**Kick-off: pre-terminated OM4 breakout cable, LC to LC**

Data-centre installers lose hours splicing fibre between cabinets. We need a breakout cable that arrives finished: eight OM4 fibres in one trunk, with a separate leg and LC plug for each fibre at both ends. Expect 20,000 cables a year.

**Reach and fit**
- Trunk routes are up to 25 m. Sockets lie up to 0.8 m from the cabinet's entry panel.
- Each end fixes in an existing 16.2 mm hole for M16 entries (EN 62444), in sheet 1 to 2 mm thick. The entry should close round the trunk against dust.
- Plugs fit IEC 61754-20 sockets, side by side at 6.25 mm pitch.
- The cabinet door closes 100 mm in front of the sockets.

**Use**
- Nothing is spliced on site. Fibre ends stay clean until they are plugged in.
- One person swaps any plug without tools, leaves its neighbours in place, and presses with no more than 10 N.
- Each plug must survive 200 matings.

**Performance**
- Each mated connection loses at most 0.5 dB, with return loss of at least 25 dB.
- With the cable installed, 100 N on the trunk or 50 N on any leg must not load the glass.
- Service is indoors, from -10 to +60 °C.

**Delivery**
- One cable weighs less than 1.5 kg, so that an installer can carry several.
- It ships coiled in a carton 400 mm square and 100 mm deep.

Processes and suppliers are open.

The designer's answer:

**1. What the brief comes down to**

A 25 m route, with slack to dress both cabinets, gives a 30 m trunk. Legs of about 1 m cover the 0.8 m reach. There are 16 plugs a cable, so 320,000 of each plug piece a year, and 40,000 of each piece at the panel.

Three loads matter: 100 N on the trunk at a fixed panel, 50 N on a leg with its plug latched, and a finger on the release. None may reach the glass. I hold the trunk to a 60 mm bend radius, ten diameters, and the legs and bare fibres to 30 mm.

**2. One thin trunk, divided at each end**

The simplest cable runs eight 2 mm legs the whole way under a common sheath. Eight legs in a ring measure 7.2 mm across, or 9.2 mm with a 1 mm sheath. Legs and sheath then fill about 51 mm², so 30 m weighs about 1.8 kg. That misses the mass limit.

Instead, the fibres share a 6 mm loose-tube trunk with glass yarn. Even filled solid it holds 0.85 litres, about 1 kg. The price is a divider at each end, where the fibres pass into their legs.

**3. The divider is also the panel gland**

A separate divider behind a stock gland would put two bodies in line and leave the trunk clamp to the installer. The eight legs fit on a 6.8 mm circle, inside an M16 thread, so one polyamide body does both jobs.

- **Fan-out.** Each fibre steps 3.4 mm aside. Two 30 mm arcs need √(2 × 30 × 6.8 − 3.4²) = 19.9 mm, so the jackets end 20 mm apart.
- **Pull.** The yarns of trunk and legs overlap there in epoxy. A 6.6 mm waist locks the resin both ways and four ribs stop it turning. At the waist, 100 N over 34 mm² is 2.9 MPa.
- **Trunk side.** Six fingers surround a rubber seal. A nut's cone bends their tips in by 0.75 mm and then its shoulder seats. The seal's outer end is squeezed by a fifth, easing to nothing at the finger roots. It also stops resin running out along the trunk during pouring; whether any seeps between the finger roots is to be tested.
- **Bending.** The nut continues as a tapering spiral that supports the trunk as it leaves.
- **Panel.** A plain 16 mm shank centres the body in the hole. In 2 mm sheet the lock nut still engages 2.5 mm of full thread. Its bore passes the capped plugs one at a time.

**4. A ferrule that floats on its spring**

The standard fixes the plug's nose, latch catch and ferrule position. I buy ferrule, barrel and guide tube as one pressed unit. Its hexagon slides in the housing without turning.

The spring has 0.38 mm wire, 2.55 mm outside diameter and 4.5 active coils. Its rate is 70,000 × 0.38⁴ / (8 × 2.17³ × 4.5) = 4.0 N/mm. Mated, it is compressed 1.4 mm and gives a nominal 5.6 N. The standard allows 5 to 6 N, and 0.1 mm more free length uses up the rest, so the drawing must limit the spring's load at 3.6 mm.

The ferrule can travel 1.1 mm. Mating uses 0.5 mm; the rest allows for the latch's swing and 0.15 mm of end play while latching.

**5. A release that doesn't snag**

A bare latch would work, but its tip stands free 6.6 mm above the axis and would catch other legs when a plug is drawn back. So the rear body carries a trigger that hooks over the tip.

The latch is acetal, 0.75 mm thick at its root. Pressed 15.7°, its ears drop from 4.65 mm above the axis to 3.4 mm or less, at least level with the root. I estimate 3% strain, within what acetal takes repeatedly.

The trigger's strap is 0.43 mm of polyamide. A relief sinks its foot 0.6 mm into the body, which gives it more length to bend in. The rear body is 5.2 mm wide, leaving 1.05 mm between neighbours.

**6. Pull goes round the glass**

Aramid from the leg is crimped onto a grooved brass post, and the rear body is moulded over the post's other end. Two barbs on the rear body snap into the housing's windows. They engage about 0.95 mm² together, so 50 N plus the spring gives nearly 60 MPa. Moist PA6 yields at about 45 MPa, and lower at 60 °C, so the barbs need more area. The latch carries the same 50 N, so both then need a pull test.

Behind the post, the crimp sleeve's neck bites the jacket. An adhesive-lined shrink tube and a slotted boot spread the bend.

**7. Making the pieces**

| Piece | Process | What it asks of the shape |
|---|---|---|
| Housing, acetal | Injection moulded, split sideways, a core from each end | Latch and windows open along the pull; a slit lets the walls spread over the barbs |
| Rear body, V-0 PA6 | Moulded over the post | Trigger, relief and barbs clear along the pull |
| Crimp post, C360 brass | Turned, nickel-plated | Grooves for plastic and yarn |
| Crimp sleeve, C260 brass | Turned wide, crimped on assembly | Ductile metal, thin wall |
| Boot, dust cap, TPE | Injection moulded | Slots that draw with the halves; a blind bore in the cap |
| Number sleeve, TPE | Extruded and cut | One section |
| Spring, 304 stainless | Coiled | Closed ends, never solid |
| Divider body, PA6 | Moulded with fingers open, threads cut after | Plain run-outs; cores meet at the waist |
| Spiral nut, lock nut, PA6 | Moulded, then tapped | Spiral gaps that draw straight out |
| Leg insert, PA6 | Moulded | Short pins for the holes |
| Seal, NBR | Press moulded | Parting at an end face |

Bought: trunk, legs, fibre, ferrule units, shrink tube and epoxy.

**8. Order of assembly**

1. Thread spiral nuts, seals and divider bodies on the trunk.
2. Strip the sheath and feed each fibre into a leg already passed through the insert.
3. Slide up the body, push the seal into its fingers, press in the insert and tighten the spiral nut to its shoulder.
4. With the legs upward, pour resin through the insert's middle hole. Cure, then run on the lock nut.
5. Thread number sleeve, boot, shrink tube, crimp sleeve, rear body with post, and spring on each leg.
6. Bond fibre and buffer into the ferrule unit.
7. Snap on the housing with its latch held down, so that it passes under the trigger's hook. Crimp, shrink and seat the boot.
8. Polish, inspect, measure, cap and coil.

**9. Check against the brief**

| Target | Verdict |
|---|---|
| 25 m route, 0.8 m to sockets | Met: 30 m trunk; shortest leg about 0.9 m |
| 16.2 mm hole, 1 to 2 mm sheet | Met: 16 mm shank; at least 2.5 mm of full thread |
| Dust at the entry | To be tested; the trunk is sealed, but the collar has no gasket against the panel |
| LC socket, 6.25 mm pitch | Met in size: standard nose and catch; 5.2 mm at the widest. Latching against a fixed stub is open |
| 100 mm to the door | Met: 42 mm of plug and shrink tube plus a 30 mm bend needs 73 mm |
| No splicing on site | Met: unbroken fibres, plugs fitted at both ends |
| Clean fibre ends | To be tested; each ferrule is capped, but the cap's grip must last through pulling in |
| Swap by hand within 10 N, neighbours in place | To be tested; estimated 3 to 4 N on the trigger, but only 1.05 mm between plugs for fingers; the push to latch, against spring and ears, is still to be worked out |
| 200 matings | To be tested, once the trigger's strap is settled |
| 0.5 dB loss, 25 dB return loss | To be tested on every cable |
| 100 N on trunk | To be tested; the yarns' bond in the resin decides |
| 50 N on leg | Not shown; the barbs must be strengthened before the pull test, and the latch takes the same pull |
| -10 to +60 °C | To be tested |
| Under 1.5 kg | Met: about 1.2 kg |
| Carton | Met: about 350 × 330 × 75 mm, wound from a 78 mm inner radius |

Trade-offs and open points:

- Acetal makes a good latch but is not flame-retardant. A site that demands V-0 plugs needs another housing material; the buyer has yet to be asked.
- A hard press with the finger flat on the trigger is the strap's worst case: an estimated 3.9% strain at 12 N, close to what it bears once. It needs support beneath it or another section.
- Against a transceiver's fixed stub, latching leaves only about 0.2 mm of ferrule travel for tolerances. These must be added up before release; if they exceed it, the stroke must grow.
- The potted dividers can't be opened. A damaged cable is replaced whole.

design.py (build123d, millimetres) builds the pieces and their assembly, and ends with product, the parts list, where each made piece names the folder of its shop programs. Its other words: bodies: what moves as one, the first standing still; joins: how the copies of a body hold; joints: a tree, each at 0 in the pose drawn; flexible: thin and springy; stops: copies that meet at the end of a range; followers: pushed along until they touch; springs: their two ends; cables: drawn only; order: each copy with the way it comes from, and how far; show: about six seconds of the product at work; set: formed after fitting; limbs: a latch, tab or flap that bends as part of its piece; yearly: how many are made in a year; spec: the ratings, loads, sizes and flows of such a product; tools: tool points with their payload.

FILE: design.py
"""Pre-terminated OM4 breakout cable: a coiled trunk, two dividers, and sixteen legs with LC plugs."""
from math import ceil, cos, pi, radians, sin, sqrt, tan

from build123d import *


DRAFT, PLAY = 0.6, 0.15  # degrees on cores, and clearance over a moulding's 0.1 tolerance

# The plug's z runs back from its nose, and its latch is on +y. LC face to IEC 61754-20:
NOSE, NOSE_R, NOSE_CHAMFER, FRAME_L = 4.47, 0.4, 0.15, 12.1
BORE_D, BORE_L = 3.1, 3.4
ROOT_Z, ROOT_TOP, ROOT_W, ARM_W, EAR_W = 1.2, 3.4, 3.2, 2.3, 4.3
CATCH_Z = 8.6
FERRULE_D, FERRULE_L, FERRULE_OUT, FERRULE_BORE, FERRULE_END_D = 1.249, 6.4, 4.95, 0.13, 0.7
FERRULE_TIP = CATCH_Z - 10.4  # drawn flat; it is polished to a dome with its fibre

# Housing and rear body; outlines are (z, y)
HOUSING_L, BODY_END, BODY_W, BODY_R, BODY_CONE = 13.6, 19, 5.2, 0.8, 1.5
HINGE_Z, HINGE_T, LATCH_ANGLE, LATCH_PRESS = 3.2, 0.75, 13, 15.7  # pressed, the ears lie level with the root
EAR_RAMP, RIB_RAMP, RIB_H, KNEE_Z = (6.8, 8.2), (6.8, 7.4), 0.3, 12.2
LATCH_TIP = [(13.2, 6), (13.4, 6.6), (13.9, 6.6), (14.1, 5.9)]
TRIGGER_W, TRIGGER_Z, TRIGGER_LEAN, TRIGGER_R, TRIGGER_PRESS = 3.4, 18.55, 42, 0.25, 24.7
STRAP_T, NECK_Y, NARROW_Z = 0.43, 6.6, 17  # the trigger's strap
RELIEF = 0.6
TRIGGER_CROWN = [(14, 7.4), (13, 7.5)]
TRIGGER_HOOK = [(12.5, 6), (12.9, 6.1), (13.3, 6.8), (14, 6.8), (14.5, 6.3)]  # meets the arm behind the port's mouth, and follows it into its slot
WINDOW_Z, WINDOW_L, WINDOW_H, TONGUE_Y = 8.7, 0.9, 1.8, -1.2
GATE_Z, GATE_L, GATE_DEPTH = 4, 1.4, 0.3  # keeps the gate's stub under the face that slides in the port
ROOM, ROOM_R, THROAT_D, SLIT_W, SLIT_L = 3.05, 0.8, 2.1, 1, 8  # inside of the housing
SPIGOT, PASSAGE_D = 2.8, 1.4  # front of the rear body
BARB_HIGH, BARB_LOW, BARB_LAND = 0.5, 0.3, 0.3  # a barb falls toward the latch, where the slit housing opens least

# Inside the plug. Ferrule, barrel and guide tube come pressed together, as the standard's ferrule subassembly.
BARREL_Z, FERRULE_END = FERRULE_TIP + FERRULE_OUT, FERRULE_TIP + FERRULE_L
HEX_AF, HEX_D, BOSS_D, CONE_Z, FLANGE_END = 2.5, 2.8, 1.9, 3.6, 4.6  # barrel
STEM_D, GUIDE_D, GUIDE_BORE, GUIDE_IN, GUIDE_L = 1.7, 1.2, 0.95, 1.5, 7.5  # the bore takes the leg's buffer tube
FUNNEL_L = 0.7  # leads the glass into the ferrule
SPRING_D, SPRING_WIRE, SPRING_COILS, SPRING_FREE = 2.55, 0.38, 4.5, 5  # 5.6 N when mated
STROKE = 1.1  # the ferrule's travel to its stop: 0.5 when mated, and more for the ears' swing and the rear body's end play as it latches
SEAT_Z = WINDOW_Z  # the spring bears on the spigot's end, so the barbs stand on its full wall
SPRING_L, STEM_END = SEAT_Z - FLANGE_END, SEAT_Z - STROKE
GLASS_D, BUFFER_D, FIBRE_END = 0.125, 0.9, 27
POST_D, POST_BORE, POST_Z, POST_END, POST_CHAMFER = 2.6, 1.1, 15, 23.5, 0.2
GROOVE_D, GROOVE_W, GROOVES = 2.2, 0.8, (16, 17.5, 20, 21.5)  # two key the plastic and two the aramid
SLEEVE_D, NECK_D, NECK_BORE, NECK_Z, SLEEVE_END, DENT = 3.3, 2.8, 2.1, 24.3, 27, 0.1  # as crimped
NECK_DENT_Z, NECK_DENT = 25.3, 0.15  # bites the leg's jacket

# The plug's white pieces
SHRINK_WALL, SHRINK_END = 0.25, 54
BOOT_D, BOOT_END_D, BOOT_END = 4.7, 4.2, 42
BOOT_GRIP, BOOT_BORE = 0.3, 2.7
SLOT_Z, SLOT_PITCH, SLOT_W, SLOT_DEPTH, SLOTS = 33.5, 2, 0.5, 1.3, 4
MARKER_D, MARKER_BORE, MARKER_Z, MARKER_L = 4, 2.2, 42.5, 7
CAP_D, CAP_RIM, CAP_FLARE, CAP_NECK, CAP_OUT = 4.6, 0.7, 1, 3.5, 4.3
CAP_SPIGOT, CAP_IN, CAP_MOUTH, CAP_BORE, CAP_FLOOR, CAP_PULL = 2.9, 2.5, 1.5, 1.05, 1.2, 6

# The divider's z runs from the legs toward the trunk. Gland threads M16 x 1.5 to EN 62444:
THREAD_D, THREAD_PITCH, GLAND_AF = 16, 1.5, 22  # the threads are cut after moulding
CORE_D, RUN_OUT, ROOT_D = THREAD_D - THREAD_PITCH, 1.5 * THREAD_PITCH, 14
ENTRY_L, COLLAR_L, LOCK_NUT_L = 8, 4.5, 7
RECESS_D, RECESS_L = 16.5, 2.5  # the lock nut clears the plain shank that centres the gland in a panel
THREAD_END, TAP_END = 26, 26.5  # under the spiral nut
NUT_Z, NUT_HEX_L, NUT_DOME, NUT_END = 17, 14, 2.5, 92
SPIRAL_D, SPIRAL_END_D, SPIRAL_BORE = 19.5, 13, 8.5
SPIRAL_Z, SPIRAL_PITCH, SPIRAL_GAP, HALF_TURNS = 38, 6.7, 2.5, 15
FINGER_Z, TIP_Z, FINGER_END, FINGER_D, TIP_D, FINGERS, FINGER_GAP = 29, 34.5, 35.5, 12.6, 11.8, 6, 1.3  # moulded open
CLOSE, CONE_START, CONE_D = 0.75, 33, 12.8  # the nut's cone has bent the tips in by CLOSE when its shoulder seats
SEAL_D, SEAL_BORE, SEAL_L, POCKET_D = 10, 6.2, 5.5, 10.2  # drawn free: it slides until the fingers squeeze it by a fifth
CHAMBER_D, WAIST_D, WAIST_Z, WAIST_END, HEAD_D = 10.6, 6.6, 22, 24, 9  # the waist holds the resin both ways
KEY_D, KEYS = 1.2, 4  # ribs keep the resin from turning
INSERT_D, INSERT_L, INSERT_GRIP, FILL_D, FILL_MOUTH = 11.5, 3, 0.1, 2.4, 3.4
LEG_CIRCLE, LEG_HOLE, LEG_IN, BEND_R = 6.8, 2.1, 6, 30
# Between the jackets' ends each fibre makes an S of radius BEND_R, and the yarns of trunk and legs overlap in the resin
TRUNK_IN = LEG_IN + ceil(sqrt(2 * BEND_R * LEG_CIRCLE - (LEG_CIRCLE / 2) ** 2))

# The cables as they lie. Stations are (angle, radius, height); poses are (x, y, z, heading, pitch, roll).
TRUNK_D, LEG_D, LEGS = 6, 2, 8
COIL_CENTRE, COIL_BORE_R, COIL_START, COIL_WIND, COIL_STEP = (2, -2, 0), 78, 180, 41 * 360 - 120, 30
PILE_HALF, PILE_H, PILE_LEAN, LAYERS, LAYER_PITCH = 23, 39, 0.12, 4, 6.2
PILE_SPREAD, PILE_LIFT, SWAY, WOBBLE = 0.14, 9, 12, 2
LEAD_IN = [(113, 149, 7), (150, 114, 3)]  # from under the coil
LOOSE_TURNS = [(80, 135, 19), (110, 132, 32), (150, 125, 39), (195, 118, 45), (240, 121, 44), (285, 125, 46), (330, 140, 36),
               (15, 145, 21), (60, 146, 22), (105, 142, 21), (150, 138, 19), (180, 136, 23), (210, 131, 23), (240, 135, 18),
               (270, 141, 15), (300, 146, 21), (330, 147, 34), (0, 139, 41), (34, 148, 48)]
DIVIDERS = [(-40.5, 124.5, 59, -91, -0.5, -120),
            (107, 124, GLAND_AF / 2, 72, 0, 0)]
BUNDLE_HALVES, BUNDLE_H, BUNDLE_TWIST = (5, -2.8), 2.8, 15
BUNDLES = [[(148, 121, 56), (178, 114, 52), (210, 111, 50), (240, 113, 48), (270, 112, 48), (300, 114, 48), (330, 112, 49),
            (0, 111, 50), (30, 112, 52), (60, 111, 54), (90, 107, 57), (120, 112, 61), (148, 131, 46)],
           [(20, 156, 8), (-4, 146, 6), (-30, 145, 4), (-60, 144, 4), (-90, 140, 4), (-120, 135, 4), (-150, 130, 4),
            (-180, 130, 4), (-210, 140, 4), (-240, 158, 4), (-270, 172, 4), (-300, 178, 4), (-335, 168, 8)]]
FAN_OUT = [  # each plug's pose, and its leg's stations after the bundle
    ((-152.5, -63, 8, -13, 17, -15), [(163, 134, 42)]),
    ((-92, -137, 3.3, 33, 15, 25), [(172, 139, 28), (197, 142, 19)]),
    ((-126, -97.5, 2.9, 22, 4, 30), [(172, 147, 21)]),
    ((-102, -159.5, 2.8, 30, 6, 65), [(175, 155, 13), (200, 159, 7)]),
    ((-129.5, -107.5, 5.7, 15, 13, 45), [(175, 147, 21)]),
    ((-147.5, -55, 24.1, 0, 0, 90), [(160, 140, 31)]),
    ((-94, -147.5, 3.8, 34, 26, -20), [(170, 138, 32), (197, 145, 44)]),
    ((-137, -70, 20.2, -6, 17, 20), [(165, 129, 44)]),
    ((143, -99.5, 3, -11, 0, -15), [(3, 163, 6)]),
    ((98, -144.5, 6.1, -40, 0, -130), [(0, 165, 4), (-20, 159, 6)]),
    ((102.5, -125, 3.9, -36, 0, 0), [(-5, 158, 3)]),
    ((80, -146.5, 2.6, -37, 0, 0), [(0, 155, 4), (-25, 154, 1)]),
    ((80.5, -131, 3.5, -47, 4, -10), [(-15, 149, 7)]),
    ((124.5, -101.5, 22.7, -21, -7, -35), [(4, 146, 12)]),
    ((124, -103, 11, -24, -6, -20), [(3, 157, 8)]),
    ((135, -102, 16.8, -17, -5, -35), [(5, 160, 9)]),
]


def turned(*outline):
    """A solid of revolution about z, from (diameter, z) corners."""
    with BuildPart(mode=Mode.PRIVATE) as part:
        with BuildSketch(Plane.XZ):
            Polygon(*[(d / 2, z) for d, z in outline], align=None)
        revolve(axis=Axis.Z)
    return part.part


def tube(outer, bore, start, end):
    return turned((bore, start), (outer, start), (outer, end), (bore, end))


def taper(length):
    """What a diameter gains by draft over that length."""
    return 2 * length * tan(radians(DRAFT))


def latch(z, up=0):
    """A point of the latch's outline, that far above its underside."""
    return z, ROOT_TOP - HINGE_T + (z - HINGE_Z) * tan(radians(LATCH_ANGLE)) + up


def strap(y, thickness=0):
    """A point on the back of the trigger's strap where it is that thick, or on its front if thickness is negative."""
    lean = radians(TRIGGER_LEAN)
    return TRIGGER_Z - (y - BODY_W / 2) * tan(lean) + thickness / 2 / cos(lean), y


def housing_bore():
    return turned((0, 0), (BORE_D + taper(BORE_L), 0), (BORE_D, BORE_L), (0, BORE_L))


def housing_room():
    """Conical seat, hexagon guide and spigot's room, and the slit that lets the walls spread over the barbs."""
    step = SEAT_Z - PLAY
    corners = ROOM - taper(HOUSING_L - SEAT_Z + 2 * PLAY)
    with BuildPart(mode=Mode.PRIVATE) as room:
        with BuildSketch(Plane.XY.offset(BORE_L)):
            RegularPolygon((HEX_AF + PLAY) / 2, 6, major_radius=False)
        extrude(amount=step - BORE_L, taper=-DRAFT)
        add(turned((0, BORE_L), (THROAT_D, BORE_L), (THROAT_D, CONE_Z + (THROAT_D - BOSS_D) / 2),
                   (corners, CONE_Z + (corners - BOSS_D) / 2), (corners, step), (0, step)), mode=Mode.INTERSECT)
        with BuildSketch(Plane.XY.offset(HOUSING_L)):
            RectangleRounded(ROOM, ROOM, ROOM_R)
        extrude(amount=step - HOUSING_L, taper=DRAFT)
        with BuildSketch(Plane.XZ):
            with Locations((0, HOUSING_L)):
                Trapezoid(SLIT_W + taper(SLIT_L), SLIT_L, 90 - DRAFT, rotation=180, align=(Align.CENTER, Align.MIN))
        extrude(amount=NOSE / 2)
    return room.part


def make_housing():
    root = [latch(HINGE_Z), (HINGE_Z, NOSE / 2), (ROOT_Z, NOSE / 2), (ROOT_Z, ROOT_TOP - NOSE_CHAMFER),
            (ROOT_Z + NOSE_CHAMFER, ROOT_TOP), (HINGE_Z, ROOT_TOP)]
    catch = [latch(CATCH_Z, HINGE_T), latch(CATCH_Z)]
    arm = [latch(RIB_RAMP[0]), latch(RIB_RAMP[0], HINGE_T), latch(RIB_RAMP[1], HINGE_T + RIB_H), *LATCH_TIP, latch(KNEE_Z)]
    with BuildPart() as housing:
        with BuildSketch():
            RectangleRounded(NOSE, NOSE, NOSE_R)
        extrude(amount=HOUSING_L)
        chamfer(housing.faces().sort_by(Axis.Z)[0].edges(), NOSE_CHAMFER)
        for width, outline in ((ROOT_W, root + catch),  # the latch's root and its blade, which bends
                               (ARM_W, arm),
                               (EAR_W, [latch(EAR_RAMP[0]), latch(EAR_RAMP[1], HINGE_T), *catch])):  # ears that catch in the adapter
            with BuildSketch(Plane.ZY):
                Polygon(*outline, align=None)
            extrude(amount=width / 2, both=True)
        with BuildSketch(Plane.ZY):  # the hinge's round root, the snap windows, the notch for the rear body's tongue, and the gate's recess
            with Locations((HINGE_Z, NOSE / 2)):
                Circle((ROOT_TOP - HINGE_T - NOSE / 2) / 2, align=(Align.CENTER, Align.MIN))
            with Locations((WINDOW_Z + WINDOW_L / 2, 0)):
                Rectangle(WINDOW_L, WINDOW_H)
            with Locations((FRAME_L, TONGUE_Y)):
                Rectangle(NOSE, NOSE, align=(Align.MIN, Align.MAX))
            with Locations((GATE_Z, -NOSE / 2)):
                Trapezoid(GATE_L, GATE_DEPTH, 45, align=(Align.CENTER, Align.MIN))
        extrude(amount=NOSE, both=True, mode=Mode.SUBTRACT)
        add([housing_bore(), housing_room()], mode=Mode.SUBTRACT)
    return housing.part


def body_passage():
    return tube(PASSAGE_D, 0, SEAT_Z, POST_Z)


def trigger_outline():
    """A strap that is rounded into the body's top, and a head that hooks over the latch's tip."""
    top = BODY_W / 2
    with BuildSketch(mode=Mode.PRIVATE) as outline:
        with BuildLine():
            ThreePointArc(strap(NECK_Y, STRAP_T), *TRIGGER_CROWN)
            Polyline(TRIGGER_CROWN[-1], *TRIGGER_HOOK, strap(TRIGGER_HOOK[-1][1], -STRAP_T), strap(top, -STRAP_T),
                     (POST_Z, top), (POST_Z, 0), (BODY_END, 0), (BODY_END, top), strap(top, STRAP_T), strap(NECK_Y, STRAP_T))
        make_face()
        fillet([corner for corner in outline.vertices() if HOUSING_L < corner.X < BODY_END and corner.Y < NECK_Y - PLAY], TRIGGER_R)
    return outline.sketch


def make_rear_body():
    catch = WINDOW_Z + WINDOW_L
    with BuildPart() as body:
        with BuildSketch(Plane.ZY):
            add(trigger_outline())
        extrude(amount=TRIGGER_W / 2, both=True)
        with BuildSketch(Plane.XZ):  # the trigger narrows to the width of the latch's arm
            Polygon((0, FRAME_L), (ARM_W / 2, FRAME_L), (ARM_W / 2, NARROW_Z), (TRIGGER_W / 2, BODY_END), (0, BODY_END), align=None)
            mirror(about=Plane.YZ)
        extrude(amount=2 * BODY_W, both=True, mode=Mode.INTERSECT)
        add(body_block())
        with BuildSketch(Plane.ZY):  # the relief before the strap's foot
            ahead = -STRAP_T - 2 * TRIGGER_R
            SlotCenterPoint(strap(BODY_W / 2 + TRIGGER_R, ahead), strap(BODY_W / 2 + TRIGGER_R - RELIEF, ahead), 2 * TRIGGER_R)
        extrude(amount=BODY_W, both=True, mode=Mode.SUBTRACT)
        with BuildSketch(Plane.XY.offset(SEAT_Z)):
            RectangleRounded(SPIGOT, SPIGOT, ROOM_R - PLAY)
        extrude(amount=POST_Z - SEAT_Z)
        for side, barb in ((1, BARB_HIGH), (-1, BARB_LOW)):  # barbs
            with BuildSketch(Plane.XZ.offset(side * (WINDOW_H / 2 - PLAY))):
                Polygon((0, WINDOW_Z), (SPIGOT / 2, WINDOW_Z), (SPIGOT / 2 + barb, catch - BARB_LAND), (SPIGOT / 2 + barb, catch), (0, catch), align=None)
                mirror(about=Plane.YZ)
        loft(ruled=True)
        add([body_passage(), post_outside()], mode=Mode.SUBTRACT)
    return body.part


def body_block():
    """The rear body's grip, with a tongue under the housing and its corners turned off toward the boot."""
    corners = sqrt(2) * BODY_W
    with BuildPart(mode=Mode.PRIVATE) as block:
        with BuildSketch(Plane.XY.offset(FRAME_L + PLAY)):
            RectangleRounded(BODY_W, BODY_W, BODY_R)
        extrude(amount=BODY_END - FRAME_L - PLAY)
        add(turned((0, FRAME_L), (corners, FRAME_L), (corners, BODY_END - BODY_CONE), (BODY_W + PLAY, BODY_END), (0, BODY_END)), mode=Mode.INTERSECT)
        with Locations((0, TONGUE_Y - PLAY, HOUSING_L + PLAY)):
            Box(2 * BODY_W, BODY_W, BODY_W, align=(Align.CENTER, Align.MIN, Align.MAX), mode=Mode.SUBTRACT)
    return block.part


def post_outside():
    with BuildPart(mode=Mode.PRIVATE) as post:
        add(tube(POST_D, 0, POST_Z, POST_END))
        chamfer(post.faces().sort_by(Axis.Z)[-1].edges(), POST_CHAMFER)
        add([tube(2 * POST_D, GROOVE_D, z, z + GROOVE_W) for z in GROOVES], mode=Mode.SUBTRACT)
    return post.part


def make_crimp_post():
    with BuildPart() as post:
        add(post_outside())
        with Locations((0, 0, POST_END)):
            CounterSinkHole(POST_BORE / 2, POST_BORE / 2 + POST_CHAMFER, counter_sink_angle=120)
    return post.part


def drill_point(d, to_d):
    """The length of a 118 degree point between two diameters."""
    return (d - to_d) / 2 / tan(radians(59))


def make_barrel():
    with BuildPart() as barrel:
        with BuildSketch():
            RegularPolygon(HEX_AF / 2, 6, major_radius=False)
        extrude(amount=STEM_END)
        add(turned((FERRULE_D, BARREL_Z), (BOSS_D, BARREL_Z), (BOSS_D, CONE_Z), (HEX_D, CONE_Z + (HEX_D - BOSS_D) / 2), (HEX_D, FLANGE_END),
                   (STEM_D, FLANGE_END), (STEM_D, STEM_END), (GUIDE_D, STEM_END), (GUIDE_D, STEM_END - GUIDE_IN),
                   (GUIDE_BORE, STEM_END - GUIDE_IN), (GUIDE_BORE, FERRULE_END), (FERRULE_D, FERRULE_END)), mode=Mode.INTERSECT)
    return barrel.part


def make_ferrule():
    with BuildPart() as ferrule:
        add(turned((FERRULE_BORE, FERRULE_TIP), (FERRULE_D, FERRULE_TIP), (FERRULE_D, FERRULE_END),
                   (GUIDE_BORE, FERRULE_END), (FERRULE_BORE, FERRULE_END - FUNNEL_L)))
        chamfer(ferrule.faces().sort_by(Axis.Z)[0].outer_wire().edges(), (FERRULE_D - FERRULE_END_D) / 2)
    return ferrule.part


def make_fibre_end():
    # Each fibre runs unbroken through leg and trunk to a plug at the far end; only its ends are drawn, with their buffer
    return turned((0, FERRULE_TIP), (GLASS_D, FERRULE_TIP), (GLASS_D, FLANGE_END), (BUFFER_D, FLANGE_END), (BUFFER_D, FIBRE_END), (0, FIBRE_END))


def make_guide_tube():
    return tube(GUIDE_D, GUIDE_BORE, STEM_END - GUIDE_IN, STEM_END - GUIDE_IN + GUIDE_L)


def make_spring():
    return tube(SPRING_D, SPRING_D - 2 * SPRING_WIRE, 0, SPRING_L)


def plain_sleeve(outer, bore):
    return turned((bore, BODY_END), (outer, BODY_END), (outer, NECK_Z - (outer - NECK_D) / 2), (NECK_D, NECK_Z), (NECK_D, SLEEVE_END),
                  (NECK_BORE, SLEEVE_END), (NECK_BORE, POST_END + drill_point(bore, NECK_BORE)), (bore, POST_END))


def make_crimp_sleeve():
    with BuildPart() as sleeve:
        add(plain_sleeve(SLEEVE_D, POST_D))
        on_aramid = [(SLEEVE_D, POST_D, z, DENT) for z in GROOVES[2:]]
        for outer, bore, z, dent in (*on_aramid, (NECK_D, NECK_BORE, NECK_DENT_Z, NECK_DENT)):  # the dents also key boot and shrink tube
            add(tube(bore, bore - 2 * dent, z, z + GROOVE_W))
            add(tube(outer, outer - 2 * dent, z, z + GROOVE_W), mode=Mode.SUBTRACT)
    return sleeve.part


def make_shrink_tube():
    inside = [(NECK_D, NECK_Z), (NECK_D, SLEEVE_END), (LEG_D, SLEEVE_END + LEG_D), (LEG_D, SHRINK_END)]
    return turned(*inside, *[(d + 2 * SHRINK_WALL, z) for d, z in reversed(inside)])


def boot_bore():
    grip = SLEEVE_D - BOOT_GRIP
    return turned((0, BODY_END), (grip, BODY_END), (grip, SLEEVE_END), (BOOT_BORE, BOOT_END), (0, BOOT_END))


def make_boot():
    with BuildPart() as boot:
        add(turned((0, BODY_END), (BOOT_D, BODY_END), (BOOT_END_D, BOOT_END), (0, BOOT_END)))
        fillet(boot.faces().sort_by(Axis.Z)[-1].edges(), 0.4)
        for k in range(SLOTS):  # pairs of slots, each a quarter turn from the last
            with Locations((0, 0, SLOT_Z + k * SLOT_PITCH)), PolarLocations(BOOT_END_D / 2 - SLOT_DEPTH, 2, 90 * k):
                Box(BOOT_D, BOOT_D, SLOT_W, align=(Align.MIN, Align.CENTER, Align.CENTER), mode=Mode.SUBTRACT)
        add(boot_bore(), mode=Mode.SUBTRACT)
    return boot.part


def make_number_sleeve():
    return tube(MARKER_D, MARKER_BORE, MARKER_Z, MARKER_Z + MARKER_L)

def make_dust_cap():
    rim, floor = CAP_RIM - CAP_OUT, CAP_FLOOR - CAP_OUT
    with BuildPart() as cap:
        add(turned((0, -CAP_OUT), (CAP_D, -CAP_OUT), (CAP_D, rim), (CAP_NECK + taper(CAP_OUT), rim + CAP_FLARE), (CAP_NECK, 0),
                   (CAP_SPIGOT, 0), (CAP_SPIGOT - taper(CAP_IN), CAP_IN), (0, CAP_IN)))
        fillet(cap.faces().sort_by(Axis.Z)[0].edges(), 0.3)
        with Locations((0, 0, CAP_IN)):
            CounterBoreHole(CAP_BORE / 2, CAP_MOUTH / 2, CAP_IN, CAP_IN - floor)  # only the inner land grips the ferrule
    return cap.part


def hexagon(start, length, dome=0.7):
    """A spanner hexagon with its corners turned off."""
    face, corners, edge, end = GLAND_AF - 0.5, GLAND_AF + 2.5, 0.7, start + length
    with BuildPart(mode=Mode.PRIVATE) as part:
        with BuildSketch(Plane.XY.offset(start)):
            RegularPolygon(GLAND_AF / 2, 6, major_radius=False)
        extrude(amount=length)
        add(turned((0, start), (face, start), (corners, start + edge), (corners, end - dome), (face + edge - dome, end), (0, end)), mode=Mode.INTERSECT)
    return part.part


def resin_chamber():
    """The room in which the fibres fan out, with its ribs, and the waist behind it."""
    length = WAIST_Z - INSERT_L
    with BuildPart(mode=Mode.PRIVATE) as chamber:
        add(turned((0, INSERT_L), (CHAMBER_D, INSERT_L), (CHAMBER_D - taper(length), WAIST_Z), (WAIST_D, WAIST_Z), (WAIST_D, WAIST_END), (0, WAIST_END)))
        with Locations((0, 0, INSERT_L + length / 2)), PolarLocations(CHAMBER_D / 2, KEYS, 180 / LEGS):
            Cone(KEY_D / 2, KEY_D / 2 + taper(length), length, mode=Mode.SUBTRACT)
    return chamber.part


def resin_head():
    """The room between waist and seal, in which the sheath ends."""
    return turned((0, WAIST_END), (HEAD_D - taper(FINGER_Z - WAIST_END), WAIST_END), (HEAD_D, FINGER_Z), (0, FINGER_Z))


def insert_seat():
    return tube(INSERT_D - INSERT_GRIP, 0, 0, INSERT_L)


def bent(d, z, close):
    """A corner of the fingers' outline when their tips are bent in by close."""
    return d - 2 * close * (z - FINGER_Z) / (FINGER_END - FINGER_Z), z


def fingers(close):
    length = FINGER_END - FINGER_Z
    outline = (POCKET_D, FINGER_Z), (FINGER_D, FINGER_Z), (FINGER_D, TIP_Z), (TIP_D, FINGER_END), (POCKET_D + taper(length), FINGER_END)
    tip_gap = FINGER_GAP + taper(length) - 2 * pi * close / FINGERS
    with BuildPart(mode=Mode.PRIVATE) as ring:
        add(turned(*[bent(d, z, close) for d, z in outline]))
        for k in range(FINGERS // 2):
            with BuildSketch(Plane.XZ.rotated((0, 0, 360 * k / FINGERS))):
                Polygon((FINGER_GAP / 2, FINGER_Z), (tip_gap / 2, FINGER_END), (-tip_gap / 2, FINGER_END), (-FINGER_GAP / 2, FINGER_Z), align=None)
            extrude(amount=FINGER_D, both=True, mode=Mode.SUBTRACT)
    return ring.part


def make_divider_body(close=CLOSE):
    with BuildPart() as body:
        add(tube(THREAD_D, 0, 0, THREAD_END))
        chamfer(body.edges().filter_by(GeomType.CIRCLE), (THREAD_D - ROOT_D) / 2)
        add([hexagon(ENTRY_L, COLLAR_L), tube(ROOT_D, 0, THREAD_END, FINGER_Z), fingers(close)])
        add([insert_seat(), resin_chamber(), resin_head()], mode=Mode.SUBTRACT)
    return body.part


def nut_bore():
    """The thread's core hole, the shoulder that seats on the body, the cone that closes the fingers, and the trunk's way through the spiral."""
    return turned((0, NUT_Z), (CORE_D + taper(FINGER_Z - NUT_Z), NUT_Z), (CORE_D, FINGER_Z),
                  (CONE_D + taper(CONE_START - FINGER_Z), FINGER_Z), (CONE_D, CONE_START),
                  bent(FINGER_D, TIP_Z, CLOSE), bent(TIP_D, FINGER_END, CLOSE), (SPIRAL_BORE, NUT_END), (0, NUT_END))


def make_spiral_nut(tapped=True):
    shoulder = NUT_Z + NUT_HEX_L
    root, end = (SPIRAL_D + TIP_D - 2 * CLOSE) / 2, (SPIRAL_END_D + SPIRAL_BORE) / 2  # mean diameters
    with BuildPart() as nut:
        add(hexagon(NUT_Z, NUT_HEX_L, NUT_DOME))
        add(turned((0, shoulder), (SPIRAL_D, shoulder), (SPIRAL_END_D, NUT_END), (0, NUT_END)))
        fillet(nut.faces().sort_by(Axis.Z)[-1].edges(), 0.6)
        for k in range(HALF_TURNS):  # each half turn of the gap is a slanted slot that draws with its mould half
            z = SPIRAL_Z + (k + 0.5) * SPIRAL_PITCH / 2
            slant = Vector(root + (end - root) * (z - shoulder) / (NUT_END - shoulder), SPIRAL_PITCH / 2)
            with BuildSketch(Plane.XZ.rotated((0, 0, 180 * k))):
                with Locations((0, z)):
                    Rectangle(2 * SPIRAL_D, SPIRAL_GAP, rotation=slant.get_angle(Vector(1, 0)))
            extrude(amount=SPIRAL_D, taper=-2, mode=Mode.SUBTRACT)
        add(nut_bore(), mode=Mode.SUBTRACT)
        if tapped:
            Hole(THREAD_D / 2, TAP_END)
    return nut.part


def make_lock_nut(bore=THREAD_D):
    with BuildPart() as nut:
        add(hexagon(ENTRY_L - LOCK_NUT_L, LOCK_NUT_L))
        with Locations((0, 0, ENTRY_L)):
            CounterBoreHole(bore / 2, RECESS_D / 2, RECESS_L)
    return nut.part


def make_seal():
    return tube(SEAL_D, SEAL_BORE, FINGER_Z, FINGER_Z + SEAL_L)


def fill_hole():
    """The resin goes in and the air out here; its taper then rivets the insert in."""
    return turned((0, 0), (FILL_MOUTH, 0), (FILL_D, INSERT_L), (0, INSERT_L))


def make_leg_insert():
    with BuildPart() as insert:
        with BuildSketch():
            Circle(INSERT_D / 2)
        extrude(amount=INSERT_L)
        chamfer(insert.faces().sort_by(Axis.Z)[-1].edges(), 2 * PLAY)
        with PolarLocations(LEG_CIRCLE / 2, LEGS):
            Hole(LEG_HOLE / 2, INSERT_L)
        add(fill_hole(), mode=Mode.SUBTRACT)
    return insert.part


def make_potting():
    with BuildPart() as resin:
        add([fill_hole(), resin_chamber(), resin_head()])
        add(tube(TRUNK_D, 0, TRUNK_IN, FINGER_Z), mode=Mode.SUBTRACT)
        with PolarLocations(LEG_CIRCLE / 2, LEGS):
            Hole(LEG_D / 2, LEG_IN)
    return resin.part


def place(x, y, z, heading, pitch, roll):
    """A frame whose z axis is turned left from +y by heading and raised by pitch."""
    return Pos(x, y, z) * Rot(Z=heading) * Rot(X=pitch - 90) * Rot(Z=180 + roll)


def point(frame, z, y=0):
    return (frame * Pos(0, y, z)).position


def station(angle, radius, height):
    return Vector(radius * cos(radians(angle)), radius * sin(radians(angle)), height)


def coil():
    """The trunk's turns lie back and forth over nested arches, and sway along them so that the layers cross."""
    arches = []
    for layer in range(LAYERS):
        under = (LAYERS - 1 - layer) * LAYER_PITCH
        for angle in map(radians, range(0, 181, 15)):
            z = (PILE_H - under) * sin(angle)
            arches.append((PILE_HALF + (-1) ** layer * (PILE_HALF - under) * cos(angle) + PILE_LEAN * z, z))
    section = Wire.make_polygon(arches, close=False)
    for wound in range(0, COIL_WIND + 1, COIL_STEP):
        done, angle = wound / COIL_WIND, radians(COIL_START + wound)
        along = done - 0.3 * done ** 3 * (1 - done)  # the outer turns lie looser
        sway = WOBBLE * sin(radians(1.4 * wound)) - SWAY * cos(angle - radians(30))
        x, z, _ = section @ (along + sway * done * (section @ along).Y / PILE_H / section.length)
        spread = 1 + PILE_SPREAD * (1 + cos(angle + radians(10)))
        lift = PILE_LIFT * (1 + sin(angle)) * x / (4 * PILE_HALF)  # the back rests on the lead-in
        yield station(COIL_START + wound, COIL_BORE_R + spread * x, TRUNK_D / 2 + z + lift) + COIL_CENTRE


def cable(d, points):
    """A cable through the points, straight between the first two and the last two."""
    chords = [(b - a).normalized() for a, b in zip(points, points[1:])]
    ways = [chords[0]] * 2 + [(a + b).normalized() for a, b in zip(chords[1:-2], chords[2:-1])] + [chords[-1]] * 2
    return {"d": d, "finish": "#2b2b2d plastic", "through": [["cable", p, w] for p, w in zip(points, ways)]}


def trunk():
    top, low = dividers
    return cable(TRUNK_D, [point(low, TRUNK_IN), point(low, NUT_END), *[station(*s) for s in LEAD_IN], *coil(),
                           *[station(*s) for s in LOOSE_TURNS], point(top, NUT_END), point(top, TRUNK_IN)])


def leg(k):
    """From its hole in the insert, once round the coil in a slowly twisting bundle, to its plug's crimp post."""
    side, hole = k // LEGS, 360 * k / LEGS
    start = dividers[side] * Rot(Z=hole) * Pos(LEG_CIRCLE / 2, 0)
    twists = [radians(hole + BUNDLE_TWIST * i) for i in range(len(BUNDLES[side]))]
    bundle = [station(a, r + BUNDLE_HALVES[side] * cos(t), z + BUNDLE_H * sin(t)) for (a, r, z), t in zip(BUNDLES[side], twists)]
    return cable(LEG_D, [point(start, LEG_IN), point(start, 0), *bundle, *[station(*s) for s in FAN_OUT[k][1]],
                         point(plugs[k], SHRINK_END), point(plugs[k], POST_END)])


dividers = [place(*pose) for pose in DIVIDERS]
plugs = [place(*pose) for pose, _ in FAN_OUT]


def copies(piece, frames):
    return [frame * piece for frame in frames]


if __name__ == "__main__":
    assembly = Compound(children=[
        *copies(make_divider_body(), dividers),  # Divider body
        *copies(make_spiral_nut(), dividers),  # Spiral nut
        *copies(make_lock_nut(), dividers),  # Lock nut
        *copies(make_seal(), dividers),  # Seal
        *copies(make_leg_insert(), dividers),  # Leg insert
        *copies(make_potting(), dividers),  # Potting
        *copies(make_housing(), plugs),  # Housing
        *copies(make_rear_body(), plugs),  # Rear body
        *copies(make_crimp_post(), plugs),  # Crimp post
        *copies(make_barrel(), plugs),  # Barrel
        *copies(make_ferrule(), plugs),  # Ferrule
        *copies(make_fibre_end(), plugs),  # Fibre end
        *copies(make_guide_tube(), plugs),  # Guide tube
        *copies(make_spring(), [at * Pos(Z=FLANGE_END) for at in plugs]),  # Spring
        *copies(make_crimp_sleeve(), plugs),  # Crimp sleeve
        *copies(make_shrink_tube(), plugs),  # Shrink tube
        *copies(make_boot(), plugs),  # Boot
        *copies(make_number_sleeve(), plugs),  # Number sleeve
        *copies(make_dust_cap(), plugs),  # Dust cap
    ])

BEIGE, BLACK, WHITE = "#d4b98f plastic", "#2b2b2d plastic", "white plastic"
FERRULE_UNIT = "LC ferrule 1.25 mm, multimode, with flange and guide tube"
numbers = range(1, len(plugs) + 1)


def thread(male, start, end):
    return {"male": male, "d": THREAD_D, "pitch": THREAD_PITCH, "from": [0, 0, start], "to": [0, 0, end]}


def put(copy, frame, travel):
    """A step along a plug's or divider's axis: from its +z end if travel is positive."""
    return {"put": [copy], "from": Plane(frame).z_dir * (1 if travel > 0 else -1), "travel": abs(travel)}


def lay(group):
    return {"put": [f"@{group}"], "from": [0, 0, 1], "travel": 30}


bodies, joins, joints, stops, limbs, followers, springs, order = {"cable": []}, [], [], [], [], [], [], []
for n, at in enumerate(dividers, 1):
    joins += [[f"Potting-{n}", f"Divider body-{n}", "glue"], [f"Potting-{n}", f"Leg insert-{n}", "glue"],
              [f"Leg insert-{n}", f"Divider body-{n}", "press"], [f"Seal-{n}", f"Divider body-{n}", "press"]]
    stops += [{"joint": f"spiral nut {n}", "at": 0, "between": [f"Spiral nut-{n}", f"Divider body-{n}"]}]
    for nut, way, travel in (("Lock nut", -1, ENTRY_L), ("Spiral nut", 1, FINGER_END - NUT_Z)):
        name = f"{nut.lower()} {n}"
        bodies[name] = [f"{nut}-{n}"]
        joints += [{"name": name, "type": "screw", "on": "cable", "moves": name, "at": at.position, "axis": Plane(at).z_dir * way,
                    "pitch": THREAD_PITCH, "range": [0, 360 * travel / THREAD_PITCH], "comes_out": True, "lifted": True}]
    order += [{"group": f"divider {n}", "steps": [
        {"put": [f"Divider body-{n}"]}, put(f"Seal-{n}", at, 10), put(f"Leg insert-{n}", at, -5), put(f"Spiral nut-{n}", at, 20),
        {"put": [f"Potting-{n}"], "in_place": "poured"}, put(f"Lock nut-{n}", at, -10)]}, lay(f"divider {n}")]

for n, at in sorted(enumerate(plugs, 1), key=lambda plug: plug[1].position.Z):  # the lowest is laid down first
    back, across = Plane(at).z_dir, Plane(at).x_dir
    bodies[f"ferrule {n}"] = [f"{piece}-{n}" for piece in ("Barrel", "Ferrule", "Guide tube", "Fibre end")]
    bodies[f"cap {n}"] = [f"Dust cap-{n}"]
    joins += [[f"{a}-{n}", f"{b}-{n}", how] for a, b, how in (
        ("Housing", "Rear body", "snap"), ("Rear body", "Crimp post", "overmould"), ("Crimp sleeve", "Crimp post", "crimp"),
        ("Shrink tube", "Crimp sleeve", "press"),  # shrunk on by heat
        ("Boot", "Crimp sleeve", "press"), ("Number sleeve", "Shrink tube", "press"),
        ("Ferrule", "Barrel", "press"), ("Guide tube", "Barrel", "press"), ("Fibre end", "Ferrule", "glue"), ("Fibre end", "Barrel", "glue"))]
    joints += [{"name": f"ferrule {n}", "type": "slide", "on": "cable", "moves": f"ferrule {n}", "at": point(at, FLANGE_END), "axis": back, "range": [0, STROKE]},
               {"name": f"cap {n}", "type": "slide", "on": "cable", "moves": f"cap {n}", "at": point(at, 0), "axis": -back, "range": [0, CAP_PULL], "loose": True}]
    stops += [{"joint": f"ferrule {n}", "at": 0, "between": [f"Barrel-{n}", f"Housing-{n}"]},
              {"joint": f"ferrule {n}", "at": STROKE, "between": [f"Barrel-{n}", f"Rear body-{n}"]},
              {"joint": f"latch {n}", "at": LATCH_PRESS, "between": [f"latch {n}", f"Rear body-{n}"]}]
    springs += [{"copy": f"Spring-{n}", "from": ["cable", point(at, SEAT_Z)], "to": [f"ferrule {n}", point(at, FLANGE_END)]}]
    limbs += [{"name": f"latch {n}", "of": f"Housing-{n}", "box": [[-NOSE, NOSE / 2 + 0.05, HINGE_Z + 0.05], [NOSE, 2 * NOSE, BODY_END]],
               "at": point(at, HINGE_Z, ROOT_TOP - HINGE_T / 2), "axis": across, "range": [0, LATCH_PRESS]},
              {"name": f"trigger {n}", "of": f"Rear body-{n}", "box": [[-NOSE, BODY_W / 2 + TRIGGER_R, CATCH_Z], [NOSE, 2 * NOSE, BODY_END]],
               "at": point(at, *strap(BODY_W / 2 + TRIGGER_R)), "axis": -across, "range": [0, TRIGGER_PRESS]}]
    followers += [{"joint": f"latch {n}", "between": [f"latch {n}", f"trigger {n}"], "toward": -1}]
    # All that lies behind the barrel is first threaded on the leg, and then slid forward
    order += [{"group": f"pin {n}", "steps": [
        {"put": [f"Barrel-{n}", f"Ferrule-{n}", f"Guide tube-{n}"]}, put(f"Fibre end-{n}", at, 30)]},
        {"group": f"plug {n}", "steps": [
            {"put": [f"Crimp post-{n}"]}, put(f"Rear body-{n}", at, -8), put(f"Spring-{n}", at, -5), put(f"@pin {n}", at, -25),
            put(f"Housing-{n}", at, -16), put(f"Crimp sleeve-{n}", at, 10), put(f"Shrink tube-{n}", at, 6), put(f"Boot-{n}", at, 40),
            put(f"Number sleeve-{n}", at, 15), put(f"Dust cap-{n}", at, -CAP_PULL)]}, lay(f"plug {n}")]

product = {
    "name": "OM4 LC breakout fibre cable, 8 fibres, 30 m",
    "yearly": 20000,
    "pieces": {
        "Divider body": {"folder": "divider_body", "material": "PA6", "finish": BLACK, "set": True,  # the nut bends its fingers in for good
                         "threads": [thread(True, 0, ENTRY_L - RUN_OUT), thread(True, ENTRY_L + COLLAR_L + RUN_OUT, THREAD_END)]},
        "Spiral nut": {"folder": "spiral_nut", "material": "PA6", "finish": BLACK, "threads": [thread(False, NUT_Z, TAP_END)]},
        "Lock nut": {"folder": "lock_nut", "material": "PA6", "finish": BLACK, "threads": [thread(False, ENTRY_L - LOCK_NUT_L, ENTRY_L - RECESS_L)]},
        "Seal": {"folder": "seal", "material": "rubber NBR", "finish": "black rubber"},
        "Leg insert": {"folder": "leg_insert", "material": "PA6", "finish": BLACK},
        "Potting": {"bought": "two-part epoxy potting resin", "material": "epoxy", "finish": BLACK, "grams": 2},
        "Housing": {"folder": "housing", "material": "acetal (POM)", "finish": BEIGE},
        "Rear body": {"folder": "rear_body", "material": "PA6 V0", "finish": BEIGE},
        "Crimp post": {"folder": "crimp_post", "material": "brass C360", "finish": "nickel"},
        "Barrel": {"bought": FERRULE_UNIT, "material": "brass", "finish": "nickel", "grams": 0.08},
        "Ferrule": {"bought": FERRULE_UNIT, "material": "ceramic", "finish": "white ceramic", "grams": 0.05},
        "Guide tube": {"bought": FERRULE_UNIT, "material": "PTFE", "finish": WHITE, "grams": 0.01, "flexible": True},
        "Fibre end": {"bought": "OM4 optical fibre 50/125/250 in 0.9 buffer tube", "material": "glass", "finish": "clear", "grams": 0.02},
        "Spring": {"folder": "spring", "material": "stainless steel 304", "finish": "stainless steel"},
        "Crimp sleeve": {"folder": "crimp_sleeve", "material": "brass C260", "finish": "brass", "set": True},
        "Shrink tube": {"bought": "adhesive-lined polyolefin heat-shrink tube 3.2 / 1.6", "material": "TPE", "finish": WHITE, "grams": 0.06},
        "Boot": {"folder": "boot", "material": "TPE", "finish": WHITE},
        "Number sleeve": {"folder": "number_sleeve", "material": "TPE", "finish": WHITE},
        "Dust cap": {"folder": "dust_cap", "material": "TPE", "finish": WHITE},
    },
    "bodies": bodies, "joins": joins, "joints": joints, "stops": stops, "limbs": limbs, "followers": followers, "springs": springs, "order": order,
    "cables": [trunk(), *map(leg, range(len(plugs)))],
    "show": [{"move": {f"{joint} {n}": to for n in numbers}, "seconds": 1} for joint, to in (
        ("cap", CAP_PULL), ("ferrule", STROKE), ("trigger", TRIGGER_PRESS), ("ferrule", 0), ("trigger", 0), ("cap", 0))],
    "spec": {"mates": [["Housing-6", "LC plug"], ["Divider body-1", "M16x1.5"]],
             "swap": {"pull": Plane(plugs[5]).z_dir, "grip": "Rear body-6", "release": "trigger 6", "tools": False}},
}
